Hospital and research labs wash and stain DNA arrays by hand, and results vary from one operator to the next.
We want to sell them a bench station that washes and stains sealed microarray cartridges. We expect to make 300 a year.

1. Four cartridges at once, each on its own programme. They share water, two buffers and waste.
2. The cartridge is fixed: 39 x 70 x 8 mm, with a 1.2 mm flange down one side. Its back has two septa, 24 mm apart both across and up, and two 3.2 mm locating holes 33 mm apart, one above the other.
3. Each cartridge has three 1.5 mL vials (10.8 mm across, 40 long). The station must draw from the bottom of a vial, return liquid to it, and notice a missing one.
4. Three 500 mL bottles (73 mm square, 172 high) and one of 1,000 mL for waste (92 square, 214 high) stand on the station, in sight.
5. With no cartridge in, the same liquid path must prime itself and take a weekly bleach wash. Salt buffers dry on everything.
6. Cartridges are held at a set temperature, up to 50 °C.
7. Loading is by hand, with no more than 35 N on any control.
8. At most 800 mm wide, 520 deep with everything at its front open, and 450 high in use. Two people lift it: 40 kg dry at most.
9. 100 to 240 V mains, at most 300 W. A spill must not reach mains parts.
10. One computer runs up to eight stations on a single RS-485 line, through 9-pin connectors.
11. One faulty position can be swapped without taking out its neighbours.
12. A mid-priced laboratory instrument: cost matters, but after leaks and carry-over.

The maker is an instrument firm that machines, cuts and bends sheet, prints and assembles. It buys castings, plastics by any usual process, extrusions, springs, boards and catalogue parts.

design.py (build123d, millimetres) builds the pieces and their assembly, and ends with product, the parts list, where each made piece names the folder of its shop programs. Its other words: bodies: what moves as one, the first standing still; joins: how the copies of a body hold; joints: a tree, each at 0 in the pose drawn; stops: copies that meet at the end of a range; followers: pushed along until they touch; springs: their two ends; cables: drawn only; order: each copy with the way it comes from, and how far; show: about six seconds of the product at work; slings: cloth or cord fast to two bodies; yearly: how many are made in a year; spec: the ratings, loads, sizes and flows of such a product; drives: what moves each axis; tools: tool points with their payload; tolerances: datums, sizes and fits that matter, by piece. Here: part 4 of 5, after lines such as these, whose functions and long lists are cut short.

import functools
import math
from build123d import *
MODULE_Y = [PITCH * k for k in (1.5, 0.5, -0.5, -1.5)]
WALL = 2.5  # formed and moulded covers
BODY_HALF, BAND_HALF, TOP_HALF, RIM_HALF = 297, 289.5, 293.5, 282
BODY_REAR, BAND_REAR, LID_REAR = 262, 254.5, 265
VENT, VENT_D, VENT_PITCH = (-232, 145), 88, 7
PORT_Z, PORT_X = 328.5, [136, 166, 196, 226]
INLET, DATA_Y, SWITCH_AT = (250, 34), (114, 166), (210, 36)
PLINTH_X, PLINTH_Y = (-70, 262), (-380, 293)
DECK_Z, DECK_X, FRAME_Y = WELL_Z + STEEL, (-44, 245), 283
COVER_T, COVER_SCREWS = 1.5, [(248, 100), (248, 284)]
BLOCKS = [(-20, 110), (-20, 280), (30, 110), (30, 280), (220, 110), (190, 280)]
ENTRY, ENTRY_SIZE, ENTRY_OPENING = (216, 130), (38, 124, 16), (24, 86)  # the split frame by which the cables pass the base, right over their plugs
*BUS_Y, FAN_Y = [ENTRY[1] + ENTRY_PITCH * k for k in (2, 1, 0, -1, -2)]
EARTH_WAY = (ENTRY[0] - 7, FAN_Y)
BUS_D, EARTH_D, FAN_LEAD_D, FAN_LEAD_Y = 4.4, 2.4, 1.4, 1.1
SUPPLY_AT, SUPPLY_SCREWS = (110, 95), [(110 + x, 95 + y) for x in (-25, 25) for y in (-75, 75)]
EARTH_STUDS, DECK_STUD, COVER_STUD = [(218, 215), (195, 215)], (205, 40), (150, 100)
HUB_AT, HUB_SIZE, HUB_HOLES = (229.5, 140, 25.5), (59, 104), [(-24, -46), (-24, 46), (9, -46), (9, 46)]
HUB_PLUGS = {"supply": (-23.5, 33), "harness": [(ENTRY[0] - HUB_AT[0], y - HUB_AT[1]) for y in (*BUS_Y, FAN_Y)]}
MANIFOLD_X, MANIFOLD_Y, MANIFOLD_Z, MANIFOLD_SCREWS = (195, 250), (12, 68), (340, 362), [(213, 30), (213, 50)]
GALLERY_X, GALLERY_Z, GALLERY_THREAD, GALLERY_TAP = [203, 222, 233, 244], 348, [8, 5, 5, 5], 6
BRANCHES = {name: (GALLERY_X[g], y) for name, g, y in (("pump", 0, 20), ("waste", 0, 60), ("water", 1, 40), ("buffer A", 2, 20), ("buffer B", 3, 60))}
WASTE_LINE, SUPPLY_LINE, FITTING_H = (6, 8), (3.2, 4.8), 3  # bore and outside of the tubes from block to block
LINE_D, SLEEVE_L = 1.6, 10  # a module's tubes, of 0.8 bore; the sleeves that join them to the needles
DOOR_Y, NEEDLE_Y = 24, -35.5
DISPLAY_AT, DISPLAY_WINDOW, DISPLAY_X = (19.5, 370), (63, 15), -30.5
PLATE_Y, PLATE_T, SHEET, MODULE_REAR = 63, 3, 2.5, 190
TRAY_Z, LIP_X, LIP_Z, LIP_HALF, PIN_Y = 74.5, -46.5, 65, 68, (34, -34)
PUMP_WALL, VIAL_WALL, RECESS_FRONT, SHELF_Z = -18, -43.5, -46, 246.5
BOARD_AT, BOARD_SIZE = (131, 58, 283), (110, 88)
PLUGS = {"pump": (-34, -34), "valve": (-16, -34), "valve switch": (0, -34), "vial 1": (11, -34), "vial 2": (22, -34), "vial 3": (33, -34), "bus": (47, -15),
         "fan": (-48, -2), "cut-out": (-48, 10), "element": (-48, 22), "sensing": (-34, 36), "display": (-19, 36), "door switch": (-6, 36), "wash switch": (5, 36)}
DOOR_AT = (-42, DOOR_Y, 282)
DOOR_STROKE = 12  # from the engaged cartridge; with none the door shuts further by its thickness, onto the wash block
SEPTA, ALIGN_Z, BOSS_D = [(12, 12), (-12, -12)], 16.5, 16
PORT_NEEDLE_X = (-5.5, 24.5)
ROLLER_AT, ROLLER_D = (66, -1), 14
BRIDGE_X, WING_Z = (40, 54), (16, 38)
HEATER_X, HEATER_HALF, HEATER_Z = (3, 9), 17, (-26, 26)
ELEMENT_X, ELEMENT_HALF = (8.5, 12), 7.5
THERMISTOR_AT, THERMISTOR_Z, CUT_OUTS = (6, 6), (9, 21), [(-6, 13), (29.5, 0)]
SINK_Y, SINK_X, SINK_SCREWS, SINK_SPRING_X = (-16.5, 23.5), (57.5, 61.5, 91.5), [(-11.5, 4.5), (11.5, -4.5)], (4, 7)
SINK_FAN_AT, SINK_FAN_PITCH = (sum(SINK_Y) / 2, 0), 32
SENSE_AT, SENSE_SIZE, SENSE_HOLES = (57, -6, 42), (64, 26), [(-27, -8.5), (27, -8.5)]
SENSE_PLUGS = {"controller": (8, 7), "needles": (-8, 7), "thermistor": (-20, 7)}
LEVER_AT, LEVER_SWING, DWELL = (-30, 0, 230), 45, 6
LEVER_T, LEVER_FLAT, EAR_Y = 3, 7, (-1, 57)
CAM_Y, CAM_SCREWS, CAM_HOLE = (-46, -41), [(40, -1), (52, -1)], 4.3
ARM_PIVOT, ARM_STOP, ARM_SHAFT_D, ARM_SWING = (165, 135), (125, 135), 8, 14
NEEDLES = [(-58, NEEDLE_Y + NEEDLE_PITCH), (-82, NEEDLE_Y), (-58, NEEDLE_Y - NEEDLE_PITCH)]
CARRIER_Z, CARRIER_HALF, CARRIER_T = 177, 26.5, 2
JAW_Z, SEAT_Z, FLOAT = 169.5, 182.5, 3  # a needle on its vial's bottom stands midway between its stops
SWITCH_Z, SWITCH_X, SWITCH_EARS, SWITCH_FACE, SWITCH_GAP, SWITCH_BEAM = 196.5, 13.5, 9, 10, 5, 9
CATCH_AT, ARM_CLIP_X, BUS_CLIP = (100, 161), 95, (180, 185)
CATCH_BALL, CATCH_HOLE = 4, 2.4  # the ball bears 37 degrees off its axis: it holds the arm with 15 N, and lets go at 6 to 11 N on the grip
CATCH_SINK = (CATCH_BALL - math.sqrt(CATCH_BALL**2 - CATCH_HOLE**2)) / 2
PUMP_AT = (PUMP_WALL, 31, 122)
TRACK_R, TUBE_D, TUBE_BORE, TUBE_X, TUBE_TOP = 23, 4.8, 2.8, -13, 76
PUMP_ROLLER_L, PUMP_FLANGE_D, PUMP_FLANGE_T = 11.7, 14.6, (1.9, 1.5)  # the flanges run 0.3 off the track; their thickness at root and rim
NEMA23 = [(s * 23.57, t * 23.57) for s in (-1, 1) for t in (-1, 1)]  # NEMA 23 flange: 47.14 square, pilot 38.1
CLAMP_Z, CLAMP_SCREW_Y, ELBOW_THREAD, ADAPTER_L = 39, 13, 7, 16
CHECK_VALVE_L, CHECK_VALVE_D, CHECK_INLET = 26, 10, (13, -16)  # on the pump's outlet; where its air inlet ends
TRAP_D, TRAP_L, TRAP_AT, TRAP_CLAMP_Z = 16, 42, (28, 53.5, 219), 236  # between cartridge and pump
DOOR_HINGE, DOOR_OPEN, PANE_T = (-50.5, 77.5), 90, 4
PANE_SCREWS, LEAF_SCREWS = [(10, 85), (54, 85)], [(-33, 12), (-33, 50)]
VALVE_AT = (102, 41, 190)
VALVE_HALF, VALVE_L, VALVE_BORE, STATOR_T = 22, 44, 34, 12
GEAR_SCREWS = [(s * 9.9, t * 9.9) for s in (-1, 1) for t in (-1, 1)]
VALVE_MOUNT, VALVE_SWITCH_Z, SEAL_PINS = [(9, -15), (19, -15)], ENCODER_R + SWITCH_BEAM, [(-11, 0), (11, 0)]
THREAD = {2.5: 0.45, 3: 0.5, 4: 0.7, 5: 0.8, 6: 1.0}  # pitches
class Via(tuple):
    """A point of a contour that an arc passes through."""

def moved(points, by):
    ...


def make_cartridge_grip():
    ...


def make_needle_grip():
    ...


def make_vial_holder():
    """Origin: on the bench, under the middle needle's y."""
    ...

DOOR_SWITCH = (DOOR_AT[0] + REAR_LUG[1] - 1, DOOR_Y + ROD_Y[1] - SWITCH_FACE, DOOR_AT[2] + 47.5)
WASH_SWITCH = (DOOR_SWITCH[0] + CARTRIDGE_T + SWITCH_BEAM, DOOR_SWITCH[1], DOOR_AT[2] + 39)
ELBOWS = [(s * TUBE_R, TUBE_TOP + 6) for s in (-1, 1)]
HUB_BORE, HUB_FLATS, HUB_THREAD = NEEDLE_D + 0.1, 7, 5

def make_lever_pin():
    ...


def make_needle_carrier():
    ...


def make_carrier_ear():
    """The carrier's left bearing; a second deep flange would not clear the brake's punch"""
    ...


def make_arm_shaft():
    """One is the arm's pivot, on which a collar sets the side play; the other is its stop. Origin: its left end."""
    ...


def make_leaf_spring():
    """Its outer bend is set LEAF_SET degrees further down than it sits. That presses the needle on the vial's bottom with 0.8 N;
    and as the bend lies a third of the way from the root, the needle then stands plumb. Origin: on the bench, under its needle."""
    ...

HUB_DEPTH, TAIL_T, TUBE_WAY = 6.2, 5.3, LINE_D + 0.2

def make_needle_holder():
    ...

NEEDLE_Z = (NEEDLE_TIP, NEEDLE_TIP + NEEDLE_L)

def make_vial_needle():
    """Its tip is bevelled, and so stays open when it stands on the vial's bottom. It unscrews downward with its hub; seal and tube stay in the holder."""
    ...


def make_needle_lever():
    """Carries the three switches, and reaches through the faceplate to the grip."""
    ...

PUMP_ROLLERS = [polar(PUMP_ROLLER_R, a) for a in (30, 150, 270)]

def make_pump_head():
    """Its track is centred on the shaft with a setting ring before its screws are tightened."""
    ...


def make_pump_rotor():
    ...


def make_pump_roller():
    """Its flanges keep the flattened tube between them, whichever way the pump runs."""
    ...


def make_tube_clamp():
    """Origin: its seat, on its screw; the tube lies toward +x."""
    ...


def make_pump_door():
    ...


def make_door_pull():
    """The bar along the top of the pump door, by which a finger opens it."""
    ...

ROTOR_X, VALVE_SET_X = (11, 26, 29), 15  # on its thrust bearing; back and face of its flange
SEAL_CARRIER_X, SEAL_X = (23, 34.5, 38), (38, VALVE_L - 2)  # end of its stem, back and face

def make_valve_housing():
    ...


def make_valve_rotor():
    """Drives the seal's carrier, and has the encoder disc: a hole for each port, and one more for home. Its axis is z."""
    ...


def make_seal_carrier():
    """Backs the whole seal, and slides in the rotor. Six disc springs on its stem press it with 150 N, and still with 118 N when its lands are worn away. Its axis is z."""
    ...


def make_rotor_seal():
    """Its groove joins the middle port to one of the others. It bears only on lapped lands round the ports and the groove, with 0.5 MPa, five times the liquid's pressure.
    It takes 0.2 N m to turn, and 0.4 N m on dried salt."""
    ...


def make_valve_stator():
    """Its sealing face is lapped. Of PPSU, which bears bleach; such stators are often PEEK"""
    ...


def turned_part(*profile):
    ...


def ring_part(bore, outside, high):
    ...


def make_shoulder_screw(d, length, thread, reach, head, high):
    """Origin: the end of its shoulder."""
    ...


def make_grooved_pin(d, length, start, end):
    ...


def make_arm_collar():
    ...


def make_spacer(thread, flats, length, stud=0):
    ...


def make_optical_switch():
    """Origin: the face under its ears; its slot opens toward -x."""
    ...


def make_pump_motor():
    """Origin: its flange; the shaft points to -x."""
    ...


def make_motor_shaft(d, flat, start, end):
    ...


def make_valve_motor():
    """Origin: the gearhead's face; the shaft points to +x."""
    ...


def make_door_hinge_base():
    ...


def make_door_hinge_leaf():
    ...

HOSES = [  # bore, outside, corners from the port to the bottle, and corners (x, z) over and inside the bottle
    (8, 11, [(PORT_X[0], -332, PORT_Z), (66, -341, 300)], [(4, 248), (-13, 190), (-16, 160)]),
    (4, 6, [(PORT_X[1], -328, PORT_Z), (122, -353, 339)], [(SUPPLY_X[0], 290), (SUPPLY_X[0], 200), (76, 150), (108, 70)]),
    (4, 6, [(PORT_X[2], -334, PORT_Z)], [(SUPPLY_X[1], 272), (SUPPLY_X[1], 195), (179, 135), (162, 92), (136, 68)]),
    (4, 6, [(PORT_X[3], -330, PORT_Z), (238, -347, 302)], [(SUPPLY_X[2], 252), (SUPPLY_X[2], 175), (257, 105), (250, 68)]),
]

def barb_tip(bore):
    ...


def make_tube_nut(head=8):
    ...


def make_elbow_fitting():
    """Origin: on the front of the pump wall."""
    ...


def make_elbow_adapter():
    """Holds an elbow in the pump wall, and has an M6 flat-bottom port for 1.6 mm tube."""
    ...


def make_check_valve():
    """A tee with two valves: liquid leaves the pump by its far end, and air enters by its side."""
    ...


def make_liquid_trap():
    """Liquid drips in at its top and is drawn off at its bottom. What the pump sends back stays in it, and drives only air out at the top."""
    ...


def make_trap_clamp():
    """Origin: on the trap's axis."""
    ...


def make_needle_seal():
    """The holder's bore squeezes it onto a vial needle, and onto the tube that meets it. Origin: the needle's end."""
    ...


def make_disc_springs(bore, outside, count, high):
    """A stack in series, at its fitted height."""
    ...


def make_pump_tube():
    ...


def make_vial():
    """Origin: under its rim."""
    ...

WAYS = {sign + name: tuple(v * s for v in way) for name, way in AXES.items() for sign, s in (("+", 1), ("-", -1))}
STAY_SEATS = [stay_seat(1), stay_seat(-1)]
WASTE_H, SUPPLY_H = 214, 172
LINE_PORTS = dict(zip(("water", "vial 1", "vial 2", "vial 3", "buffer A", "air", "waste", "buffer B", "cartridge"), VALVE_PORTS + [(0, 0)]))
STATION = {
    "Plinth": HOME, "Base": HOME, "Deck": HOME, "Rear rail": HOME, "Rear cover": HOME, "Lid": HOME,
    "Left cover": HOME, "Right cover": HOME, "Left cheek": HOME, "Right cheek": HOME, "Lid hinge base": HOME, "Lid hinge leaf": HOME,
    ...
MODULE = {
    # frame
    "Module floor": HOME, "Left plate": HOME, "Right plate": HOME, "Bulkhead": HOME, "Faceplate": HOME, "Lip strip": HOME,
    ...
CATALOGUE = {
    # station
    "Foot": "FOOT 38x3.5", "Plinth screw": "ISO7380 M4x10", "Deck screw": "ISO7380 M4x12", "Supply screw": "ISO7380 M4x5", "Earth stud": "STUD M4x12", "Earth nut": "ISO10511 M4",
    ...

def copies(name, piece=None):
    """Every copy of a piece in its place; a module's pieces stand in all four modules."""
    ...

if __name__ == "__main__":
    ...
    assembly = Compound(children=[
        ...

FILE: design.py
        *copies("Pivot block screw"),  # Pivot block screw
        *copies("Lever pin", make_lever_pin()),  # Lever pin

        *copies("Lever wave washer", turned_part((3.1, 0), (4.2, 0), (4.2, 0.6), (3.1, 0.6))),  # Lever wave washer
        *copies("Lever clip"),  # Lever clip
        *copies("Cam spacer", make_spacer(4, 7, EAR_Y[0] - CAM_Y[1], 5)),  # Cam spacer
        *copies("Cam screw"),  # Cam screw
        *copies("Cartridge grip", make_cartridge_grip()),  # Cartridge grip
        *copies("Grip insert"),  # Grip insert
        *copies("Grip screw"),  # Grip screw
        *copies("Needle carrier", make_needle_carrier()),  # Needle carrier
        *copies("Needle lever", make_needle_lever()),  # Needle lever
        *copies("Carrier ear", make_carrier_ear()),  # Carrier ear
        *copies("Ear screw"),  # Ear screw
        *copies("Arm nut"),  # Arm nut
        *copies("Arm shaft", make_arm_shaft()),  # Arm shaft
        *copies("Arm collar", make_arm_collar()),  # Arm collar
        *copies("Collar screw"),  # Collar screw
        *copies("Arm bushing", turned_part((4.01, -2), (5, -2), (5, 0), (7.5, 0), (7.5, 0.95), (4.01, 0.95))),  # Arm bushing
        *copies("Ball catch", turned_part((0, -6), (3.03, -6), (3.03, 0), (3.3, 0), (3.3, 0.6), (2.1, 0.6), (2.1, -5), (0, -5))),  # Ball catch
        *copies("Catch ball", turned_part((0, -CATCH_BALL / 2), Via((CATCH_BALL / 2, 0)), (0, CATCH_BALL / 2))),  # Catch ball
        *copies("Leaf spring", make_leaf_spring()),  # Leaf spring
        *copies("Needle holder", make_needle_holder()),  # Needle holder
        *copies("Vial needle", make_vial_needle()),  # Vial needle
        *copies("Needle seal", make_needle_seal()),  # Needle seal
        *copies("Leaf tip screw"),  # Leaf tip screw
        *copies("Leaf root screw"),  # Leaf root screw
        *copies("Needle lever screw"),  # Needle lever screw
        *copies("Needle lever pin", make_grooved_pin(2, 8, 2.7, 5.3)),  # Needle lever pin
        *copies("Needle grip", make_needle_grip()),  # Needle grip
        *copies("Grip pin", make_grooved_pin(2, 8, 2.7, 5.3)),  # Grip pin
        *copies("Vial holder", make_vial_holder()),  # Vial holder
        *copies("Vial holder screw"),  # Vial holder screw
        *copies("Vial", make_vial()),  # Vial
        *copies("Optical switch", make_optical_switch()),  # Optical switch
        *copies("Vial switch screw"),  # Vial switch screw
        *copies("Switch screw"),  # Switch screw
        *copies("Pump head", make_pump_head()),  # Pump head
        *copies("Pump rotor", make_pump_rotor()),  # Pump rotor
        *copies("Pump tube", make_pump_tube()),  # Pump tube
        *copies("Pump motor", make_pump_motor()),  # Pump motor
        *copies("Pump motor shaft", make_motor_shaft(6.35, 2.7, 49.9, -20.6)),  # Pump motor shaft
        *copies("Pump screw"),  # Pump screw
        *copies("Pump set screw"),  # Pump set screw
        *copies("Pump roller", make_pump_roller()),  # Pump roller
        *copies("Pump roller screw", make_shoulder_screw(4, PUMP_ROLLER_L + 0.3, 3, 3.5, 7, 2.5)),  # Pump roller screw
        *copies("Tube clamp", make_tube_clamp()),  # Tube clamp
        *copies("Clamp screw"),  # Clamp screw
        *copies("Elbow fitting", make_elbow_fitting()),  # Elbow fitting
        *copies("Elbow adapter", make_elbow_adapter()),  # Elbow adapter
        *copies("Check valve", make_check_valve()),  # Check valve
        *copies("Liquid trap", make_liquid_trap()),  # Liquid trap
        *copies("Trap clamp", make_trap_clamp()),  # Trap clamp
        *copies("Trap screw"),  # Trap screw
        *copies("Pump door", make_pump_door()),  # Pump door
        *copies("Door pull", make_door_pull()),  # Door pull
        *copies("Door hinge base", make_door_hinge_base()),  # Door hinge base
        *copies("Door hinge leaf", make_door_hinge_leaf()),  # Door hinge leaf
        *copies("Pump door screw"),  # Pump door screw
        *copies("Pump door nut"),  # Pump door nut
        *copies("Door hinge screw"),  # Door hinge screw
        *copies("Valve housing", make_valve_housing()),  # Valve housing
        *copies("Rotor seal", make_rotor_seal()),  # Rotor seal
        *copies("Valve stator", make_valve_stator()),  # Valve stator
        *copies("Valve motor", make_valve_motor()),  # Valve motor
        *copies("Valve motor shaft", make_motor_shaft(8, 3.5, -24.9, 20)),  # Valve motor shaft
        *copies("Valve rotor", make_valve_rotor()),  # Valve rotor
        *copies("Seal carrier", make_seal_carrier()),  # Seal carrier
        *copies("Gearhead screw"),  # Gearhead screw
        *copies("Valve set screw"),  # Valve set screw
        *copies("Seal pin", make_grooved_pin(3, 14, 2.5, 5.8)),  # Seal pin
        *copies("Thrust bearing", turned_part((4.1, 0), (8, 0), (8, 1.5), (7.2, 1.5), (7.2, 3.48), (4.8, 3.48), (4.8, 1.5), (4.1, 1.5))),  # Thrust bearing
        *copies("Thrust bearing ring", ring_part(8, 16, 1.5)),  # Thrust bearing ring
        *copies("Seal spring", make_disc_springs(8.2, 18, 6, SEAL_CARRIER_X[1] - ROTOR_X[2])),  # Seal spring
        *copies("Stator screw"),  # Stator screw
        *copies("Tube nut", make_tube_nut()),  # Tube nut
        *copies("Air filter", make_tube_nut(10)),  # Air filter
    ])


# ======================================================================== The product
ALU, SHEET_ALU, STAINLESS, ACETAL = "aluminium 6061-T6", "aluminium 5052-H32", "stainless steel 303", "acetal (POM)"
CREAM, GREY, BLUE = "#d6d5cd plastic", "#b4b7b4 plastic", "#23386b plastic"


def thread(male, d, start, end, pitch=None):
    return {"male": male, "d": d, "pitch": pitch or THREAD[d], "from": list(start), "to": list(end)}


def axial(male, d, start, end, pitch=None):
    return thread(male, d, (0, 0, start), (0, 0, end), pitch)


MADE = {
    ("ABS V0", CREAM): ["Base", "Switch scoop", "Left cheek", "Right cheek"],
    ("ABS V0", GREY): ["Lid", "Left cover", "Right cover"],
    ("ABS", GREY): ["Mounting block", "Lid rib"],
    ("PC-ABS", CREAM): ["Faceplate", "Door cover"],
    ("ABS", CREAM): ["Vial holder"],
    ("ABS", BLUE): ["Cartridge grip", "Needle grip"],
    ("ABS", "black plastic"): ["Door pull"],
    ("PC", "#2b2622 plastic"): ["Pump door"],
    ("steel DC01", "#b4b7b4 paint"): ["Rear cover"],
    ("steel DC01", "dark grey paint"): ["Plinth"],
    ("galvanised steel DX51D", "zinc steel"): ["Deck", "Side frame", "Rear rail"],
    (SHEET_ALU, "aluminium"): ["Port plate", "Module floor", "Left plate", "Right plate", "Bulkhead", "Lip strip"],
    (ALU, "aluminium"): ["Locating bar", "Bridge", "Cartridge holder", "Side arm", "Heater block", "Pump rotor", "Valve housing", "Valve rotor", "Pillar"],
    ("aluminium 6063-T6", "aluminium"): ["Heat sink"],
    ("stainless steel 304", "stainless steel"): ["Cartridge lever", "Locking cam", "Needle carrier", "Carrier ear", "Needle lever"],
    (STAINLESS, "stainless steel"): ["Guide rail", "Lever pin", "Arm shaft", "Heater post", "Seal carrier"],
    ("stainless steel 316", "stainless steel"): ["Vial needle", "Septum plate"],
    ("stainless spring steel 301", "stainless steel"): ["Leaf spring", "Closing spring"],
    (ACETAL, "#1c1c1c plastic"): ["Needle holder"],  # filled with carbon black, so that its flag stops infrared
    (ACETAL, "white plastic"): ["Tube clamp", "Pump roller", "Cam roller"],
    (ACETAL, "black plastic"): ["Pivot block", "Pump head"],
    ("acrylic", "clear"): ["Manifold"],  # what is wetted bears the weekly bleach
    ("PVC", "black plastic"): ["Wash block"],
    ("PPSU", "#c9b48a plastic"): ["Valve stator"],
    ("PC", "white plastic"): ["Needle hub"],
    ("PTFE", "white plastic"): ["Rotor seal"],
    ("FR4", "green plastic"): ["Distribution board", "Controller board", "Sensing board"],
}
PUMP_MOTOR, VALVE_MOTOR = "NEMA 23 stepper motor 57 x 56, 1.8 deg, 1.2 N m, 1.4 A", "NEMA 17 stepper gear motor 42 x 34, 1 A, planetary 5.18:1, 1.4 N m at its stainless shaft"
PIANO_HINGE, TORQUE_HINGE, BALL_CATCH = "continuous hinge 550 mm", "torque hinge 68 mm, 0.1 N m, with 90 deg stop", "press-fit ball plunger 6 mm, 20 N"
TUBE_NUT, STAY = "flangeless tube nut M6 with ferrule for 1.6 mm tube", "polyester cord lanyard 1.5 x 318 with two eyes"
THRUST_BEARING = "thrust ball bearing F8-16M, 8 x 16 x 5, stainless"
BOUGHT = {  # name: what is bought, material, finish, grams, threads
    "Base seal": ("sealing washer 8 x 16 x 3, 40 Shore A", "rubber EPDM", "black rubber", 0.5, []),
    "Power supply": ("enclosed power supply 100-240 V to 24 V 12.5 A 300 W, with fan and terminal cover", "aluminium", "aluminium", 800,
                     [thread(False, 4, (x - SUPPLY_AT[0], y - SUPPLY_AT[1], 0), (x - SUPPLY_AT[0], y - SUPPLY_AT[1], 4)) for x, y in SUPPLY_SCREWS]),
    "Mains inlet": ("IEC 60320 C14 inlet 250 V with two 4 A fuses 5 x 20", "PA6", "black plastic", 25, []),
    "Mains switch": ("two-pole snap-in rocker switch 250 V 10 A, with insulated terminals", "PA6", "black plastic", 5, []),
    "Cable entry": ("split cable entry frame for an 86 x 24 cut-out, IP65, with gasket and five split grommets", "PA6", "black plastic", 60, []),
    "Entry insert": ("flanged knurled press-in insert M4 for plastics", "brass", "brass", 0.7, [axial(False, 4, -1.5, WALL - 0.1)]),
    "Exhaust fan": ("fan 92 x 25, 24 V 3 W", "PBT-GF30", "black plastic", 90, []),
    "Sink fan": ("fan 40 x 10, 24 V 1 W", "PBT-GF30", "black plastic", 15, []),
    "Lid hinge base": (PIANO_HINGE, "stainless steel 304", "stainless steel", 130, []),
    "Lid hinge leaf": (PIANO_HINGE, "stainless steel 304", "stainless steel", 150, []),
    "Left stay": (STAY, "polyester cord", "black rubber", 3, []),
    "Right stay": (STAY, "polyester cord", "black rubber", 3, []),
    "Locating pin": ("grooved pin ISO 8741 3 x 10", STAINLESS, "stainless steel", 0.5, []),
    "Alignment pin": ("grooved pin ISO 8741 3 x 16", STAINLESS, "stainless steel", 0.9, []),
    "Side arm pin": ("grooved pin ISO 8741 3 x 10", STAINLESS, "stainless steel", 0.5, []),
    "Seal pin": ("grooved pin ISO 8741 3 x 14", STAINLESS, "stainless steel", 0.8, []),
    "Needle lever pin": ("grooved pin ISO 8742 2 x 8", STAINLESS, "stainless steel", 0.2, []),
    "Grip pin": ("grooved pin ISO 8742 2 x 8", STAINLESS, "stainless steel", 0.2, []),
    "Arm collar": ("shaft collar DIN 705 8", STAINLESS, "stainless steel", 9, [thread(False, 4, (ARM_SHAFT_D / 2, 0, 4), (8, 0, 4))]),
    "Cable clip": ("self-adhesive cable clip 16 x 16", "PA6", "white plastic", 0.6, []),
    "Thrust bearing": (THRUST_BEARING, "stainless steel 420", "stainless steel", 2.5, []),
    "Thrust bearing ring": (THRUST_BEARING, "stainless steel 420", "stainless steel", 1.5, []),
    "Seal spring": ("six disc springs DIN 2093 18 x 8.2 x 0.5 in series, 6.6 free, 150 N at 5.5", "stainless spring steel 301", "stainless steel", 4.8, []),
    "Sink spring": ("seven disc springs DIN 2093 8 x 4.2 x 0.3 in series, 3.85 free, 87 N at 3", "stainless spring steel 301", "stainless steel", 0.6, []),
    "Door hinge base": (TORQUE_HINGE, "zinc", "black paint", 30, [thread(False, 3, (x, y, TRAY_Z), (x, y, DOOR_HINGE[1])) for x, y in LEAF_SCREWS]),
    "Door hinge leaf": (TORQUE_HINGE, "zinc", "black paint", 13, []),
    "Barb fitting": ("barbed tube fitting M5 with seal", "PP", "white plastic", 0.4, [axial(True, 5, 0, -4.5)]),
    "Waste barb": ("barbed tube fitting M8 with seal", "PP", "white plastic", 0.6, [axial(True, 8, 0, -4.5, 1.25)]),
    "Gallery plug": ("screw plug M5 with seal", "PP", "white plastic", 0.2, [axial(True, 5, 0, -4.5)]),
    "Waste plug": ("screw plug M8 with seal", "PP", "white plastic", 0.5, [axial(True, 8, 0, -4.5, 1.25)]),
    "Supply link tube": ("silicone tube 3.2 x 4.8 x 78", "silicone", "#eceeec rubber", 0.9, []),
    "Waste link tube": ("silicone tube 6 x 8 x 78", "silicone", "#eceeec rubber", 2, []),
    "Needle sleeve": ("silicone sleeve 1 x 3 x 10", "silicone", "#eceeec rubber", 0.1, []),
    "Needle seal": ("silicone sleeve 1 x 4.6 x 5", "silicone", "#eceeec rubber", 0.1, []),
    "Air filter": ("air filter M6 for a flat-bottom port, with a water-repellent PTFE membrane", "PP", "white plastic", 0.8, [axial(True, 6, 1, -6)]),
    "Waste port": ("bulkhead tube fitting M10 x 0.75, 8 and 6 mm barbs", "PP", "black plastic", 3, [axial(True, 10, 0, -11.5, 0.75)]),
    "Supply port": ("bulkhead tube fitting M10 x 0.75, 4 and 3.2 mm barbs", "PP", "black plastic", 3, [axial(True, 10, 0, -11.5, 0.75)]),
    "Elbow fitting": ("barbed elbow tube fitting M5, with thread sealant", "PP", "white plastic", 0.7, [thread(True, 5, (0, 0, 0), (ELBOW_THREAD, 0, 0))]),
    "Elbow adapter": ("tube fitting adapter, M5 female to M6 flat-bottom female", "PP", "white plastic", 0.8, [axial(False, 5, 0, 6), axial(False, 6, ADAPTER_L, ADAPTER_L - 6.5)]),
    "Check valve": ("dual check valve, M6 male to two M6 flat-bottom ports, EPDM diaphragms, opens at 0.1 bar", "PP", "white plastic", 3,
                    [axial(True, 6, 1, -6), axial(False, 6, CHECK_VALVE_L, CHECK_VALVE_L - 6.5), thread(False, 6, (CHECK_INLET[1], 0, CHECK_INLET[0]), (CHECK_INLET[1] + 6.5, 0, CHECK_INLET[0]))]),
    "Liquid trap": ("in-line drip chamber 3.5 mL with two M6 flat-bottom ports", "PVC", "clear", 6, [axial(False, 6, 0, 6.5), axial(False, 6, TRAP_L, TRAP_L - 6.5)]),
    "Trap clamp": ("P-clip 16 x 10", "PA6", "white plastic", 1.2, []),
    "Tube nut": (TUBE_NUT, "PEEK", "#c9b48a plastic", 0.8, [axial(True, 6, 1, -6)]),
    "Manifold nut": (TUBE_NUT, "PEEK", "#c9b48a plastic", 0.8, [axial(True, 6, 1, -6)]),
    "Lever wave washer": ("wave spring washer 6.2 x 8.4, 40 N", "stainless spring steel 301", "stainless steel", 0.1, []),
    "Waste bottle": ("square PETG media bottle 1000 mL, 38-430 neck", "PETG", "clear", 105, []),
    "Supply bottle": ("square PETG media bottle 500 mL, 38-430 neck", "PETG", "clear", 62, [axial(True, 37, SUPPLY_H - 27, SUPPLY_H, 6)]),
    "Bottle cap": ("bottle cap 38-430 with tube hole", "HDPE", "white plastic", 10, [axial(False, 37, -27, 0, 6)]),
    "Waste tube": ("silicone tube 8 x 11 x 280", "silicone", "clear", 15, []),
    "Water tube": ("silicone tube 4 x 6 x 350", "silicone", "#eceeec rubber", 6, []),
    "Buffer A tube": ("silicone tube 4 x 6 x 320", "silicone", "#eceeec rubber", 6, []),
    "Buffer B tube": ("silicone tube 4 x 6 x 310", "silicone", "#eceeec rubber", 6, []),
    "Display": ("character display module 16 x 2, 5 V 0.2 W, with I2C adapter", "glass", "#4d6b4a plastic", 35, []),
    "Cartridge needle": ("side-port needle 1.2 x 30", "stainless steel 316", "stainless steel", 0.1, []),
    "Thermoelectric element": ("thermoelectric element 15 x 15 x 3.5, 8 V 2 A 9 W", "ceramic", "white plastic", 4, []),
    "Thermistor": ("NTC thermistor probe 10k, 2.5 x 12", "stainless steel 304", "stainless steel", 0.4, []),
    "Thermal cut-out": ("thermal cut-out 70 C 5 A", "PBT-GF30", "white plastic", 1, []),
    "Rail bushing": ("polymer plain bushing 6 x 8 x 10", ACETAL, "#d8c88a plastic", 0.3, []),
    "Arm bushing": ("polymer flanged plain bushing 8 x 10 x 3", ACETAL, "#d8c88a plastic", 0.3, []),
    "Septum": ("pre-pierced silicone septum 6 x 2", "silicone", "#a5482f rubber", 0.1, []),
    "Peg bush": ("rubber bush 3 x 7 x 6, 60 Shore A", "rubber EPDM", "black rubber", 0.2, []),
    "Sink screw": ("shoulder screw 4 x 8, M3, with locking patch", STAINLESS, "stainless steel", 1.8, [axial(True, 3, 0, -4.5)]),
    "Cam roller screw": ("shoulder screw ISO 7379 6 x 12, M5, with locking patch", STAINLESS, "stainless steel", 6, [axial(True, 5, 0, -9.5)]),
    "Pump roller screw": ("shoulder screw 4 x 12, M3, with locking patch", STAINLESS, "stainless steel", 2.2, [axial(True, 3, 0, -3.5)]),
    "Door switch spacer": ("hex spacer M3 x 25, male-female", STAINLESS, "stainless steel", 5, [axial(True, 3, 0, -5), axial(False, 3, 25, 15)]),
    "Cam spacer": ("hex spacer M4 x 40, male-female", STAINLESS, "stainless steel", 13, [axial(True, 4, 0, -5), axial(False, 4, 40, 30)]),
    "Ball catch": (BALL_CATCH, STAINLESS, "stainless steel", 0.8, []),
    "Catch ball": (BALL_CATCH, "stainless steel 420", "stainless steel", 0.3, []),
    "Optical switch": ("slotted optical switch 5 V 20 mA, 5 mm gap, with leads", "PC", "black plastic", 1.5, []),
    "Pump motor": (PUMP_MOTOR, "steel", "black paint", 683, [thread(False, 4, (0, y, z), (6, y, z)) for y, z in NEMA23]),
    "Pump motor shaft": (PUMP_MOTOR, "steel", "steel", 17, []),
    "Valve motor": (VALVE_MOTOR, "steel", "black paint", 424, [thread(False, 3, (0, y, z), (-6, y, z)) for y, z in GEAR_SCREWS]),
    "Valve motor shaft": (VALVE_MOTOR, STAINLESS, "stainless steel", 16, []),
    "Pump tube": ("silicone pump tube 2.8 x 4.8 x 216", "silicone", "white rubber", 3, []),
    "Cartridge": ("probe array cartridge", "PC", "#303234 plastic", 18, []),
    "Vial": ("microcentrifuge vial 1.5 mL", "PP", "clear", 1, []),
}

pieces = {name: {"folder": name.lower().replace(" ", "_"), "material": material, "finish": finish} for (material, finish), names in MADE.items() for name in names}
pieces |= {name: {"bought": size + (" stainless" if size.startswith(("ISO", "TAPPING")) and "washer" not in name else "")} for name, size in CATALOGUE.items()}
pieces |= {name: {"bought": what, "material": material, "finish": finish, "grams": grams, "threads": threads} for name, (what, material, finish, grams, threads) in BOUGHT.items()}
for locked in ("Rail screw", "Rail set screw", "Cam screw", "Grip screw", "Collar screw", "Pump screw", "Pump set screw", "Gearhead screw", "Valve set screw"):
    pieces[locked]["bought"] += " with locking patch"
pieces["Channel plug"]["bought"] += " with thread sealant"
pieces["Foot"]["finish"] = "black rubber"
pieces["Lever clip"]["material"] = "stainless spring steel 301"
pieces["Leaf spring"]["flexible"] = True
pieces["Pump tube"]["tube"], pieces["Supply link tube"]["tube"], pieces["Waste link tube"]["tube"] = TUBE_D, SUPPLY_LINE[1], WASTE_LINE[1]
HOSE_NAMES = ["Waste tube", "Water tube", "Buffer A tube", "Buffer B tube"]
for hose_name, (_, hose_d, _, _) in zip(HOSE_NAMES, HOSES):
    pieces[hose_name]["tube"] = hose_d
pieces["Cartridge"]["prop"] = pieces["Vial"]["prop"] = True
pieces["Needle hub"]["threads"] = [axial(True, 5, -1.3, -HUB_THREAD)]
pieces["Needle holder"]["threads"] = [axial(False, 5, JAW_Z, JAW_Z + HUB_DEPTH)]
pieces["Heater block"]["threads"] = [thread(False, 5, (HEATER_X[1], y, z), (HEATER_X[0], y, z)) for y, z in SEPTA]
pieces["Manifold"]["threads"] = [thread(False, d, (x, y, GALLERY_Z), (x, y + s * GALLERY_TAP, GALLERY_Z), THREAD.get(d, 1.25)) for x, d in zip(GALLERY_X, GALLERY_THREAD) for y, s in zip(MANIFOLD_Y, (1, -1))]


def named(m, *items):
    """Names of copies: "Piece" gives all of them in module m (None: in the station), ("Piece", 0, 2) some of them."""
    names = []
    for item in items:
        name, *which = (item,) if isinstance(item, str) else item
        count = len((STATION if m is None else MODULE)[name])
        names += [f"{name}-{(m or 0) * count + k + 1}" for k in which or range(count)]
    return names


def paired(m, kind, first, second):
    """Joins between two lists of copies, one to one, or each to the only one."""
    a, b = named(m, first), named(m, second)
    return [[p, q, kind] for p, q in zip(a, b * len(a) if len(b) == 1 else b)]


def put(m, way, travel, *items):
    return {"put": [n for i in items for n in ([i] if i[0] == "@" else named(m, i))], "from": WAYS[way], "travel": travel}


def guided(m, path, *items):
    return {"put": [n for i in items for n in ([i] if i[0] == "@" else named(m, i))], "path": path}


def group(name, m, first, *steps):
    return {"group": name, "steps": [{"put": named(m, first)}, *steps]}


def module_bodies(m):
    n = m + 1
    return {
        f"cartridge door {n}": named(m, "Cartridge holder", "Side arm", "Wash block", "Door cover", "Cartridge", "Rail bushing", "Side arm screw", "Side arm pin", "Wash block screw",
                                     "Peg bush", "Septum", "Septum plate", "Channel plug", "Cam roller screw"),
        f"cam roller {n}": named(m, "Cam roller"),
        f"cartridge lever {n}": named(m, "Cartridge lever", "Locking cam", "Cam spacer", "Cam screw", "Cartridge grip", "Grip insert", "Grip screw"),
        f"needle arm {n}": named(m, "Needle carrier", "Carrier ear", "Ear screw", "Needle lever", "Arm bushing", "Leaf spring", "Needle holder", "Vial needle", ("Needle hub", 2, 3, 4), "Leaf tip screw", "Leaf root screw",
                                 "Needle lever screw", "Needle lever pin", "Needle seal", "Arm nut", "Needle grip", "Grip pin", ("Optical switch", 0, 1, 2), "Vial switch screw", ("Cable clip", 0)),
        f"catch ball {n}": named(m, "Catch ball"),
        f"pump {n}": named(m, "Pump rotor", "Pump motor shaft", "Pump set screw", "Pump roller screw"),
        **{f"pump roller {n}{letter}": named(m, ("Pump roller", k)) for k, letter in enumerate("abc")},
        f"pump door {n}": named(m, "Pump door", "Door pull", "Door hinge leaf", "Pump door screw", "Pump door nut"),
        f"valve {n}": named(m, "Valve rotor", "Valve motor shaft", "Valve set screw", "Thrust bearing ring", "Seal spring", "Seal carrier", "Seal pin", "Rotor seal"),
    }


def module_joints(m):
    n, y = m + 1, MODULE_Y[m]

    def joint(name, kind, point, way, parent="frame", letter="", **more):
        body = f"{name} {n}{letter}"
        return {"name": body, "type": kind, "on": parent, "moves": body, "at": [point[0], point[1] + y, point[2]], "axis": WAYS[way], **more}

    return [
        joint("cartridge lever", "hinge", LEVER_AT, "-y", range=[0, LEVER_SWING], holds_by=named(m, "Lever wave washer", "Cartridge lever")),
        joint("cartridge door", "slide", DOOR_AT, "-x", range=[0, DOOR_STROKE]),
        joint("cam roller", "hinge", (DOOR_AT[0] + ROLLER_AT[0], CAM_Y[1], DOOR_AT[2] + ROLLER_AT[1]), "+y", f"cartridge door {n}"),
        joint("needle arm", "hinge", (ARM_PIVOT[0], NEEDLE_Y, ARM_PIVOT[1]), "+y", range=[0, ARM_SWING], holds_by=named(m, "Catch ball", "Needle carrier")),
        joint("catch ball", "slide", (CATCH_AT[0], -PLATE_Y, CATCH_AT[1]), "-y", range=[0, round(CATCH_SINK, 2)]),
        joint("pump", "hinge", PUMP_AT, "+x"),
        *[joint("pump roller", "hinge", (PUMP_AT[0] + TUBE_X, PUMP_AT[1] + v, PUMP_AT[2] + w), "+x", f"pump {n}", letter) for letter, (v, w) in zip("abc", PUMP_ROLLERS)],
        joint("pump door", "hinge", (DOOR_HINGE[0], PUMP_AT[1], DOOR_HINGE[1]), "-y", range=[0, DOOR_OPEN], holds_by=named(m, "Door hinge base", "Door hinge leaf")),
        joint("valve", "hinge", VALVE_AT, "+x"),
    ]


def module_stops(m):
    ends = [("cartridge lever", (0, LEVER_SWING), "Cartridge lever", "Pivot block"), ("needle arm", (0, ARM_SWING), "Needle carrier", ("Arm shaft", 1)),
            ("cartridge door", (0,), "Cartridge", "Heater block"), ("cartridge door", (DOOR_STROKE,), ("Rail bushing", 1), ("Rail screw", 1)),
            ("pump door", (0,), "Pump door", "Bulkhead"), ("pump door", (DOOR_OPEN,), "Door hinge leaf", "Door hinge base")]
    return [{"joint": f"{joint} {m + 1}", "at": value, "between": named(m, a, b)} for joint, values, a, b in ends for value in values]


def module_joins(m):
    pairs = [("press", "Controller standoff", "Left plate"), ("press", "Ball catch", "Right plate"), ("press", "Alignment pin", "Heater block"),
             ("press", ("Flange nut", 0, 1, 4, 5), "Module floor"), ("press", ("Flange nut", 2, 3, 6, 7), "Bulkhead"), ("glue", ("Cable clip", 0), "Needle carrier"), ("glue", ("Cable clip", 1), "Left plate"),
             ("press", "Grip insert", "Cartridge grip"),  # set with heat
             ("glue", "Cartridge needle", ("Needle hub", 0, 1)), ("glue", "Vial needle", ("Needle hub", 2, 3, 4)), ("glue", "Thermistor", "Heater block"),
             ("glue", ("Thermal cut-out", 0), "Heater block"), ("glue", ("Thermal cut-out", 1), "Heat sink"), ("press", "Needle sleeve", "Cartridge needle"), ("press", "Needle seal", "Needle holder"),
             ("press", "Side arm pin", "Cartridge holder"), ("press", "Needle lever pin", "Needle carrier"),
             ("press", ("Rail bushing", 0), "Cartridge holder"), ("press", ("Rail bushing", 1, 2), "Side arm"), ("press", "Peg bush", "Wash block"), ("press", "Peg bush", "Door cover"), ("press", ("Arm bushing", 0), "Carrier ear"),
             ("press", ("Arm bushing", 1), "Needle carrier"), ("press", "Grip pin", "Needle lever"), ("press", "Seal pin", "Seal carrier"), ("press", "Elbow fitting", "Pump tube"),
             ("clamp", "Trap clamp", "Liquid trap"), ("glue", "Door pull", "Pump door"),
             ("rests", "Cartridge", "Cartridge holder"), ("rests", "Vial", "Vial holder")]
    return [join for kind, a, b in pairs for join in paired(m, kind, a, b)]


def module_order(m):
    """A module is built on the bench, on its left plate, from groups."""
    p, n = functools.partial(put, m), m + 1

    def made(name, first, *steps):
        return group(f"{name} {n}", m, first, *steps)

    def part(name):
        return f"@{name} {n}"

    return [
        *[made(f"cartridge needle {letter}", ("Needle hub", k), p("+x", 30, ("Cartridge needle", k))) for k, letter in enumerate("ab")],
        *[made(f"vial needle {letter}", ("Needle hub", k + 2), p("-z", 30, ("Vial needle", k))) for k, letter in enumerate("abc")],
        made("heater", "Heater block", p("-x", 20, "Alignment pin"), *[p("+x", 20, part(f"cartridge needle {letter}")) for letter in "ab"], p("+x", 10, "Needle sleeve"),
             p("+z", 20, "Thermistor"), p("+x", 10, ("Thermal cut-out", 0))),
        made("wash block", "Wash block", p("+x", 6, "Septum"), p("-x", 8, "Peg bush"), p("-z", 8, ("Channel plug", 0)), p("-y", 8, ("Channel plug", 1))),
        made("door", "Cartridge holder", p("+x", 15, ("Rail bushing", 0)), p("+x", 10, "Side arm pin"), p("+x", 15, "Side arm"), p("+x", 20, "Side arm screw"), p("-x", 15, ("Rail bushing", 1)), p("+x", 15, ("Rail bushing", 2)),
             p("-y", 15, "Cam roller"), p("-y", 25, "Cam roller screw"), p("-x", 15, "Septum plate"), p("-x", 15, part("wash block")), p("-x", 20, "Wash block screw"), p("-x", 40, "Door cover"), p("+z", 65, "Cartridge")),
        made("transport", "Bridge", p("-x", 10, "Heater post"), p("-x", 20, part("heater")), p("+x", 55, "Post screw"), p("+x", 60, "Thermoelectric element"), p("+x", 50, "Heat sink"),
             p("-x", 10, "Sink spring"), p("-x", 20, "Sink screw"), p("+z", 25, ("Thermal cut-out", 1)), p("+x", 10, "Sink fan"), p("+x", 20, "Sink fan screw"), p("+x", 10, "Sensing board"), p("+x", 10, "Sensing screw"),
             guided(m, [[-12, 0, 0], [0, 0, -100]], part("door")), p("-y", 25, "Closing spring"), p("-x", 130, "Guide rail"), p("+z", 12, "Rail set screw"), p("-x", 8, "Rail screw")),
        made("pump rotor", "Pump rotor", p("+x", 15, "Pump roller"), p("+x", 18, "Pump roller screw")),
        made("cam", "Locking cam", p("+y", 10, "Cam spacer")),
        made("front", "Bulkhead", p("-y", 5, ("Flange nut", 2, 3)), p("+y", 5, ("Flange nut", 6, 7)), p("+z", 20, part("transport")), p("-z", 12, "Bridge screw"),
             p("+x", 30, "Pump motor", "Pump motor shaft"), p("-x", 45, "Pump head"), p("-x", 40, "Pump screw"),
             p("-x", 35, "Elbow fitting"), p("+x", 12, "Elbow adapter"), p("+x", 12, "Check valve"), p("-z", 12, ("Air filter", 2)), p("+x", 12, ("Tube nut", 8, 9)),
             p("-x", 35, part("pump rotor")), p("+z", 6, "Pump set screw"),
             {"put": named(m, "Pump tube"), "in_place": "threaded"}, p("-x", 25, "Tube clamp"), p("-x", 25, "Clamp screw"),
             p("-x", 60, "Pivot block"), p("+x", 10, "Pivot block screw"), p("-x", 130, "Cartridge lever"), p("-x", 60, "Lever wave washer"), p("-y", 70, "Lever pin"), p("-z", 10, "Lever clip"),
             p("-y", 50, part("cam")), p("+y", 12, "Cam screw")),
        made("seal", "Seal carrier", p("+x", 15, "Seal pin"), p("+x", 8, "Rotor seal"), p("-x", 15, "Seal spring")),
        made("valve", "Valve housing", p("-x", 25, "Valve motor", "Valve motor shaft"), p("+x", 52, "Gearhead screw"), p("+x", 42, "Thrust bearing", "Thrust bearing ring"), p("+x", 38, "Valve rotor"),
             p("+z", 25, "Valve set screw"), p("+z", 20, ("Optical switch", 5)), p("+x", 12, ("Switch screw", 4, 5)), p("+x", 25, part("seal")),
             p("+x", 10, "Valve stator"), p("+x", 22, "Stator screw"), p("+x", 12, ("Tube nut", *range(8)), ("Air filter", 0))),
        made("arm", "Needle carrier", p("+y", 5, "Carrier ear"), p("+y", 10, "Ear screw"), p("-y", 8, ("Arm nut", 0, 1)), p("+y", 8, ("Arm bushing", 0)), p("-y", 8, ("Arm bushing", 1)),
             p("-z", 10, "Needle lever pin"), p("+z", 15, "Needle lever"), p("+z", 35, "Needle lever screw"), p("-z", 12, ("Arm nut", 2, 3)), p("+z", 8, ("Cable clip", 0)),
             p("+y", 15, ("Needle holder", 0)), guided(m, [[7, 0, 0], [0, 0, 45]], ("Needle holder", 1)), p("-y", 15, ("Needle holder", 2)), p("-z", 12, "Needle seal"),
             *[p("-z", 10, part(f"vial needle {letter}")) for letter in "abc"], p("+z", 35, "Leaf spring"), p("+z", 10, "Leaf tip screw", "Leaf root screw"), p("-z", 12, ("Arm nut", *range(4, 10))),
             guided(m, [[0, 0, 30]], ("Optical switch", 0, 2)), guided(m, [[7, 0, 0], [0, 0, 30]], ("Optical switch", 1)),
             p("+y", 7, ("Vial switch screw", 0, 1)), p("-y", 7, ("Vial switch screw", 2, 3, 4, 5))),
        made("floor", "Module floor", p("-y", 5, ("Flange nut", 0, 1)), p("+y", 5, ("Flange nut", 4, 5)), p("+z", 10, "Door hinge base", "Door hinge leaf"), p("-z", 8, "Door hinge screw"),
             p("+z", 20, "Pump door"), p("-x", 10, "Door pull"), p("-x", 12, "Pump door screw"), p("+x", 6, "Pump door nut"), p("-x", 10, "Lip strip"), p("-x", 8, "Strip screw")),
        made("right plate", "Right plate", p("+y", 10, "Ball catch", "Catch ball"), p("+y", 8, "Door switch spacer"), p("+y", 10, ("Optical switch", 4)), p("+y", 12, ("Switch screw", 2, 3))),
        made("face", "Faceplate", p("+x", 35, "Display"), p("+x", 12, "Display screw")),
        made("trap", "Liquid trap", p("+z", 35, "Trap clamp"), p("-z", 12, ("Tube nut", 10)), p("+z", 12, ("Tube nut", 11))),
        made("grip", "Cartridge grip", p("-z", 15, "Grip insert")),
        made("vials", "Vial holder", p("+z", 45, "Vial")),
        made("module", "Left plate", p("+y", 10, "Controller standoff"), p("-y", 10, "Controller board"), p("-y", 8, "Controller screw"), p("-y", 10, ("Cable clip", 1)), p("-y", 20, part("trap")), p("-y", 8, "Trap screw"),
             p("-y", 20, part("front")), p("+y", 10, ("Flange screw", 2, 3), ("Plate screw", 2)), p("-y", 20, part("valve")), p("-y", 10, "Arm shaft"), p("+y", 10, ("Plate screw", 0, 1, 3, 4)),
             p("-y", 70, "Arm collar"), p("-y", 70, part("arm")), p("+x", 8, "Collar screw"), p("-z", 50, part("vials")), p("+x", 12, "Vial holder screw"),
             guided(m, [[-20, 0, 0], [0, 0, -150]], part("floor")), p("+y", 10, ("Flange screw", 0, 1)), p("-y", 45, part("right plate")), p("-y", 10, ("Flange screw", 4, 5, 6, 7), ("Plate screw", 5, 6)),
             p("+z", 25, ("Optical switch", 3)), p("+y", 10, ("Switch screw", 0, 1)),
             guided(m, [[-6.5, 0, 0], [0, 0, 7], [-130, 0, 0]], part("face")), p("+y", 8, ("Faceplate screw", 0, 1)), p("-y", 8, ("Faceplate screw", 2, 3)),
             p("-x", 40, part("grip")), p("-z", 10, "Grip screw"), p("-x", 20, "Needle grip"), p("-y", 12, "Grip pin")),
        guided(m, [[-5, 0, 0], [0, 0, 12], [-330, 0, 0]], part("module")),
        p("-x", 10, "Module screw"),
    ]


def station_order():
    p, half = functools.partial(put, None), len(BLOCKS)
    sides = [("+y", "-y", range(half), "Left cover", "Left cheek"), ("-y", "+y", range(half, 2 * half), "Right cover", "Right cheek")]
    covers = [step for out, inward, k, cover, cheek_name in sides for step in (
        group(cover, None, cover, p(inward, 12, ("Mounting block", *k[2:]))), group(cheek_name, None, cheek_name, p(inward, 12, ("Mounting block", *k[:2]))),
        guided(None, [WAYS[out], [0, 0, 2], [24 * v for v in WAYS[out]]], "@" + cover), p(out, 25, "@" + cheek_name), p(inward, 12, ("Cover screw", *k)))]
    return [
        {"put": named(None, "Plinth")}, p("-z", 25, ("Earth stud", 0, 1), "Distribution standoff"), p("-x", 5, "Inlet nut"), p("-z", 5, "Foot"), p("+z", 15, ("Earth nut", 0, 1)),
        p("+z", 10, "Pillar", "Power supply", "Distribution board"),
        p("-z", 12, "Plinth screw", "Supply screw"), p("+z", 8, "Distribution screw"), p("+x", 30, "Mains inlet"), p("+x", 10, "Inlet screw"), p("+y", 30, "Mains switch"),
        p("+z", 8, "Base seal"), group("base", None, "Base", p("-z", 8, "Entry insert"), p("-y", 10, "Switch scoop")), p("+z", 60, "@base"),
        group("bar", None, "Locating bar", p("-x", 8, "Locating pin")),
        group("left frame", None, ("Side frame", 0), p("+y", 5, ("Stay nut", 0))), group("right frame", None, ("Side frame", 1), p("-y", 5, ("Stay nut", 1))),
        group("rail", None, "Rear rail", p("-y", 5, ("Frame nut", 2, 3)), p("+y", 5, ("Frame nut", 6, 7))),
        group("deck", None, "Deck", p("-y", 5, ("Frame nut", 0, 1)), p("+y", 5, ("Frame nut", 4, 5)), p("-z", 15, ("Earth stud", 2)), p("+z", 15, ("Earth nut", 2)),
              p("+z", 10, "@bar"), p("-z", 10, "Bar screw"), p("+y", 10, "@left frame"), p("-y", 10, "@right frame"), p("+x", 60, "@rail"),
              p("+y", 8, ("Frame screw", 0, 1, 2, 3)), p("-y", 8, ("Frame screw", 4, 5, 6, 7)), p("+z", 10, "Manifold"), p("+z", 32, "Manifold screw"), p("-z", 8, "Manifold lock nut"),
              p("-y", 8, ("Barb fitting", *range(12)), ("Waste barb", *range(4))), p("+y", 8, ("Barb fitting", *range(12, 21)), ("Waste barb", 4, 5, 6), "Gallery plug", "Waste plug"),
              {"put": named(None, "Supply link tube", "Waste link tube"), "in_place": "threaded"},
              *[put(m, "+z", 10, "Manifold nut", ("Air filter", 1)) for m in MODULES]),  # tightened on a module's tubes under the open lid
        p("+z", 30, "@deck"), p("+z", 15, "Deck screw"), p("+z", 20, "Cable entry"), p("+z", 25, "Entry screw"),  # the harness is plugged in through the opening first
        group("rear cover", None, "Rear cover", p("-y", 5, ("Rear cover nut", 0, 1)), p("+y", 5, ("Rear cover nut", 2, 3)), p("+x", 35, "Fan stud", ("Earth stud", 3)),
              p("-x", 35, "Exhaust fan"), p("-x", 15, "Fan nut", ("Earth nut", 3))),
        guided(None, [[0, 0, 25], [60, 0, 0]], "@rear cover"), p("+y", 8, ("Rear cover screw", 0, 1)), p("-y", 8, ("Rear cover screw", 2, 3)),
        *covers,
        p("-y", 10, "Port plate"), p("-y", 25, "Waste port", "Supply port"), p("+y", 18, "Port nut"),
        {"group": "hinge", "steps": [{"put": named(None, "Lid hinge base", "Lid hinge leaf")}, p("+x", 15, "Hinge stud")]},
        group("lid", None, "Lid", p("-z", 55, "Lid rib"), p("-z", 30, "@hinge"), p("-y", 12, ("Mounting block", 2 * half)), p("+y", 12, ("Mounting block", 2 * half + 1))),
        guided(None, [[7, 0, 0.35], [0, 0, 70]], "@lid"), p("-x", 10, "Hinge nut"), {"put": named(None, "Left stay", "Right stay"), "in_place": "tied"},  # laid in by their eyes
        p("-y", 8, ("Stay screw", 0)), p("+y", 8, ("Stay screw", 1)),
        *[{"put": named(None, ("Cover screw", 2 * half + k)), "from": [round(-v, 4) for v in Plane(seat).z_dir], "travel": 12} for k, seat in enumerate(STAY_SEATS)],
        *[step for m in range(len(MODULE_Y)) for step in module_order(m)],
        p("+z", 70, "Waste bottle", "Supply bottle"), p("+z", 30, "Bottle cap"), {"put": named(None, *HOSE_NAMES), "in_place": "threaded"},
    ]


MODULES = range(len(MODULE_Y))


def together(joint, value):
    return {f"{joint} {m + 1}": value for m in MODULES}


BEND = 3.6  # of a cable or tube, in diameters
CLEAR_TUBE, BLACK, GREY_LEAD, RED, EARTH = "#eceeec plastic", "black rubber", "grey rubber", "#b3261e rubber", "#6fa52c rubber"
TWO_POLES, TWO_CABLES = (RED, BLACK), (GREY_LEAD, GREY_LEAD)  # two wires; two cables, such as a twisted pair for each phase of a motor


def lead(d, finish, *corners, y=0):
    """A cable or tube from corner to corner, with rounded bends. A corner that names a body is tied to it; the others to the frame."""
    bodies, at = [c[3] if len(c) > 3 else "frame" for c in corners], [Vector(c[0], c[1] + y, c[2]) for c in corners]
    ways = [(b - a).normalized() for a, b in zip(at, at[1:])]
    through = [(bodies[0], at[0], ways[0])]
    for body, p, a, b in zip(bodies[1:], at[1:], ways, ways[1:]):
        reach = max(d, BEND * d * math.tan(math.radians(a.get_angle(b)) / 2))
        through += [(body, p - a * reach, a), (body, p + b * reach, b)]
    through.append((bodies[-1], at[-1], ways[-1]))
    return {"d": d, "finish": finish, "through": [[body, [round(v, 2) for v in p], [round(v, 4) for v in way]] for body, p, way in through]}


def pair(d, finishes, apart, *corners, y=0):
    """Two leads side by side, each that far off the line through the corners."""
    shifts = [Vector(apart)] * len(corners)
    for end, other in ((0, 1), (-1, -2)):
        way = (Vector(corners[end]) - Vector(corners[other])).normalized()
        shifts[end] -= way * shifts[end].dot(way)
    return [lead(d, finish, *[tuple(Vector(c) + shift * s) for c, shift in zip(corners, shifts)], y=y) for s, finish in zip((1, -1), finishes)]


def plug(name, y):
    """The last two corners of a lead to a socket of the controller."""
    x, z = BOARD_AT[0] + PLUGS[name][0], BOARD_AT[2] + PLUGS[name][1]
    return (x, y, z), (x, BOARD_AT[1] - 8, z)


def sense_plug(name, z, shift=0):
    """The last three corners of a lead that comes over the sensing board at height z."""
    x, y, level = moved([DOOR_AT], SENSE_AT)[0]
    y, level = y + SENSE_PLUGS[name][0] + shift, level + SENSE_PLUGS[name][1]
    return (x + 14, y, z), (x + 14, y, level), (x + 8, y, level)


def valve_port(name, x):
    """The last two corners of a tube to a port of the valve."""
    y, z = moved([LINE_PORTS[name]], VALVE_AT[1:])[0]
    return (x, y, z), (VALVE_AT[0] + VALVE_L + STATOR_T + 9, y, z)


def in_door(*corners):
    return moved(corners, DOOR_AT)

def module_cables(m):
    """Tubes and leads of one module"""
    run, twin, arm = functools.partial(lead, y=MODULE_Y[m]), functools.partial(pair, y=MODULE_Y[m]), f"needle arm {m + 1}"
    tube, (upper, lower) = functools.partial(run, LINE_D, CLEAR_TUBE), SEPTA
    (outlet_y, pump_z), (inlet_y, _) = moved(ELBOWS, PUMP_AT[1:])
    stub, bend, tab, nut = PORT_NEEDLE_X[1], BRIDGE_X[0] - 4.5, PORT_NEEDLE_X[1] - SLEEVE_L / 2 - 1.3, PUMP_WALL + SHEET + ADAPTER_L + 9
    drop, (trap_x, trap_y, _), trap_foot, trap_top = (ENTRY[0], BUS_Y[m] - MODULE_Y[m]), TRAP_AT, TRAP_AT[2] - 9, TRAP_AT[2] + TRAP_L + 9
    clipped, bundle, riser, over = PLATE_Y - 3.4, CARRIER_Z + 3.5, MODULE_REAR, MANIFOLD_Z[1] + 15.5

    def branch(name, lane):
        """From a port of the manifold to the top of the module's rear."""
        return (*BRANCHES[name], MANIFOLD_Z[1] + 9), (*BRANCHES[name], over), (riser, lane, over)

    found = [
        *[tube(*branch(name, lane), *valve_port(name, riser)) for name, lane in (("water", 40), ("buffer B", 50), ("waste", 60))],
        tube(*branch("buffer A", 30), (riser, 30, 215), *valve_port("buffer A", riser)),
        tube(*in_door((stub, *lower), (bend, *lower), (bend, -28, -4)), (176, -4, 278), *valve_port("cartridge", 176)),
        tube(*in_door((stub, *upper), (bend, *upper), (bend, 25.5, upper[1]), (bend - 2, 25.5, 0), (bend - 2, 33, -14), (bend + 12, 33, -14)), (trap_x - 12, 57, trap_top + 9), (trap_x, trap_y, trap_top + 9), (trap_x, trap_y, trap_top)),
        tube((trap_x, trap_y, trap_foot), (trap_x, trap_y, pump_z), (nut + 5, inlet_y, pump_z), (nut, inlet_y, pump_z)),
        tube(*branch("pump", 20), (riser, outlet_y, 212), (60, outlet_y, pump_z), (nut + CHECK_VALVE_L, outlet_y, pump_z)),
        run(BUS_D, BLACK, (*drop, HUB_AT[2] + 11), (*drop, (101, 111, 111, 101)[m]), (drop[0], clipped, 135), (BUS_CLIP[0], clipped, 155), (BUS_CLIP[0], clipped, 215), (178, 24, 240), *plug("bus", 24)),
        *twin(2.4, TWO_CABLES, (1.3, -1.3, 0), (34, 20, PUMP_AT[2] + 28), (34, 20, 232), *plug("pump", 20)),
        *twin(2.4, TWO_CABLES, (1.3, -1.3, 0), (56, VALVE_AT[1], VALVE_AT[2] + 21), (56, VALVE_AT[1], 226), *plug("valve", 26)),
        run(1.8, BLACK, (120, VALVE_AT[1], VALVE_AT[2] + VALVE_SWITCH_Z + 3.2), (120, VALVE_AT[1], 228), *plug("valve switch", 34)),
        run(1.8, BLACK, (DOOR_SWITCH[0], -30, DOOR_SWITCH[2] + 3.2), (DOOR_SWITCH[0], -30, 343), (125, 10, 343), *plug("door switch", 36)),
        run(1.8, BLACK, (WASH_SWITCH[0] + 3.2, -30, WASH_SWITCH[2]), *plug("wash switch", -30)),
        *twin(2, TWO_CABLES, (1.1, 1.1, 0), (DISPLAY_X + 14, 34, 384.5), (-5, 34, 384.5), (-5, 34, 356), (112, 30, 352), *plug("display", 30)),
        *twin(2, TWO_CABLES, (1.1, -1.1, 0), sense_plug("controller", 0)[2], (50, *sense_plug("controller", 0)[2][1:]), *plug("sensing", 26)),
        *twin(1.6, TWO_POLES, (0, 1, 1), (-31.5, 29, DOOR_AT[2] + ELEMENT_HALF), (-31.5, 29, 345), (83, 34, 345), *plug("element", 34)),
        run(1.6, RED, *in_door((10.6, -4, 16.5), (10.6, -4, 64)), (66, 21, 346), *moved(plug("cut-out", 21), (0, 0, 1))),  # the two cut-outs are in series
        run(1.6, RED, *in_door((12.4, -5, 13), (16.5, -5, 13), (22, -5, 9.2), (26, -5, 9.2))),
        run(1.6, RED, *in_door((29.5, -6, 10.9), (29.5, -6, 62)), (64, 18, 344), *moved(plug("cut-out", 18), (0, 0, -1))),
        *twin(1.2, TWO_POLES, (0, 1, 1), *in_door((SINK_X[2] + 5, SINK_FAN_AT[0], -20), (SINK_X[2] + 5, SINK_FAN_AT[0], -33)), *plug("fan", 30)),
        run(1.2, BLACK, *in_door((*THERMISTOR_AT, THERMISTOR_Z[1]), (*THERMISTOR_AT, 32), (15, 15, 32), (15, 15, 59.5)), *sense_plug("thermistor", 341.5)),
        run(1, RED, *in_door((tab, upper[0] + 0.6, upper[1]), (tab, 18, upper[1]), (tab, 18, 57.5)), *sense_plug("needles", 339.5, 1)),
        run(1, BLACK, *in_door((tab, lower[0] - 0.6, lower[1]), (tab, -20, lower[1]), (tab, -20, 57.5)), *sense_plug("needles", 339.5, -1)),
    ]
    for k, ((x, y), gaps) in enumerate(zip(NEEDLES, ((13.2, 15.2), (-5.6, 5.6), (-15.2, -13.2)))):  # down between the leaves, and side by side through the arm's clip
        (u, v), lane, loop = [NEEDLE_Y + gap for gap in gaps], NEEDLE_Y + 4 - 4 * k, valve_port(f"vial {k + 1}", 179 + 3 * k)
        tied = [(x, y, NEEDLE_Z[1]), (x, y, 204), (x + 24, y - 2, 204), (x + 32, u, 196), (x + 38, u, bundle), (0, u, bundle), (78, lane - 1, bundle), (120, lane - 1, bundle)]
        found.append(tube(*[(*p, arm) for p in tied], (152, lane - 1, 204), (loop[0][0], lane - 1, loop[0][2] + 8), *loop))
        tied = [(x + SWITCH_X + 3.2, y + 2, SWITCH_Z), (x + 24, y + 2, SWITCH_Z), (x + 29, v, 191), (x + 34, v, bundle), (0, v, bundle), (78, lane + 1, bundle), (110, lane + 1, bundle)]
        found.append(run(1.8, BLACK, *[(*p, arm) for p in tied], (117, lane + 1, 235), *plug(f"vial {k + 1}", lane + 1)))
    return found


def station_cables():
    """Mains, supply and shared fluid lines"""
    back, switch, terminals = PLINTH_X[1] - 24, PLINTH_Y[1] - 17, SUPPLY_AT[1] + 92
    (x, y), (bond, _), (u, v) = *EARTH_STUDS, moved([HUB_PLUGS["supply"]], HUB_AT)[0]
    (deck_x, deck_y), lug, cover, (rise, fan) = DECK_STUD, DECK_Z + 5.5, BODY_REAR - COVER_T - 5.5, (EARTH_WAY, (ENTRY[0], FAN_Y))
    found = [
        lead(EARTH_D, EARTH, (back, INLET[0], 26), (x, INLET[0], 26), (x, y + 17, 10.2), (x, y + 2, 10.2)),
        lead(EARTH_D, EARTH, (bond - 2, y, 11), (183, y, 11), (130, y, 29), (130, terminals, 29)),
        lead(EARTH_D, EARTH, (bond, y - 2, 11), (bond, y - 17, 11), (bond, 180, 40), (192, rise[1], 40), (*rise, 40), (*rise, 88), (deck_x, deck_y + 24, 88), (deck_x, deck_y + 14, lug), (deck_x, deck_y + 2, lug)),
        lead(EARTH_D, EARTH, (deck_x + 2, deck_y, lug), (230, deck_y, lug), (230, deck_y, 86), (cover, deck_y + 20, 86), (cover, COVER_STUD[0], 86), (cover, COVER_STUD[0], COVER_STUD[1] - 2)),
        *pair(FAN_LEAD_D, TWO_POLES, (0, FAN_LEAD_Y, FAN_LEAD_Y), (248, VENT[0] + 46, 115), (248, -165, 115), (238, -100, 94), (238, fan[1], 94), (*fan, 94), (*fan, HUB_AT[2] + 11)),
    ]
    for s, core, pole in ((1, "#6b4226 rubber", RED), (-1, "#2455a4 rubber", BLACK)):
        at_switch, at_supply = SWITCH_AT[0] + 2.5 * s, 145 + 5 * s
        found.append(lead(2.4, core, (back, INLET[0] + 7 * s, 35), (at_switch, INLET[0] + 7 * s, 35), (at_switch, switch, 35)))
        found.append(lead(2.4, core, (at_switch, switch, 38), (at_switch, 230 - 2 * s, 42), (at_supply, 230 - 2 * s, 29), (at_supply, terminals, 29)))
        found.append(lead(3, pole, (90 + 5 * s, terminals, 29), (90 + 5 * s, 212 - 2 * s, 29), (183 + 2 * s, 212 - 2 * s, 47 + 2 * s), (183 + 2 * s, v + 2.5 * s, 32), (u - 4, v + 2.5 * s, 32)))
    feeds = zip(PORT_X, GALLERY_X, (WASTE_LINE, *[SUPPLY_LINE] * 3), ((-241, -241), (-252, -250), (-253, -251), (-259, -243)))
    for port, gallery, (bore, outside), (first, second) in feeds:  # silicone tubes like the links, pushed over the barbs at both ends
        barb = MODULE_Y[-1] + MANIFOLD_Y[0] - barb_tip(bore)
        found.append(lead(outside, CLEAR_TUBE, (port, 19 - BAND_HALF, PORT_Z), (port, first, PORT_Z), (gallery, second, GALLERY_Z), (gallery, barb, GALLERY_Z)))
    return found


# Rails. Mains, 100 to 240 V: inlet with its two 4 A fuses, two-pole switch, power supply; earth goes to a stud of its own in the plinth,
#   and from a second stud to the supply, the deck and the rear cover.
#   24 V, 12.5 A: power supply to the distribution board, there through a resetting 3 A fuse and a latched plug for each module into its bus cable (24 V, ground, RS-485 pair), 2.2 A at most.
#   These plugs, and the exhaust fan's, are reached from above through the cable entry's opening, with the base in place.
#   5 V, 0.5 A: a converter on each controller board, for its processor, display, optical switches and sensing board.
# Pump motor, 1.4 A, and valve motor, 1 A: a DRV8825 stepper driver each, by the "pump" and "valve" leads. There are no brakes.
# Thermoelectric element, 2 A: DRV8871 bridge with a filter, by the "element" lead, in series with the cut-outs on heater block and sink, on the "cut-out" lead.
# Sink fan: a transistor, by the "fan" lead. Exhaust fan: the distribution board, through a fuse of its own.
# Valve encoder, the door's two switches and three vial switches: an input each, by the "valve switch", "door switch", "wash switch" and "vial" leads.
# Thermistor, and conductivity between the cartridge needles: the sensing board, by the "sensing" lead to two analogue inputs. Display: I2C, by the "display" lead.
# There is no stop button; the mains switch cuts all drives.
# Fluid: bottles, ports, manifold and vial needles to the valve; from its middle port through cartridge, trap, pump and check valve to the waste gallery.
#   To drain, the pump runs backward. The check valve shuts the gallery off and lets filtered air in; the 1.4 mL in the pump's tube stay in the trap, which holds 3.5;
#   only air enters the cartridge, at the top, and the valve lets the liquid out to its vial or to waste.
cables = station_cables() + [cable for m in MODULES for cable in module_cables(m)]
product = {
    "name": "Microarray fluidics wash station",
    "yearly": 300,
    "pieces": pieces,
    "bodies": {"frame": named(None, "Plinth"), "lid": named(None, "Lid", "Lid rib", "Lid hinge leaf", ("Mounting block", 12, 13), ("Cover screw", 12, 13)),
               **{name: body for m in MODULES for name, body in module_bodies(m).items()}},
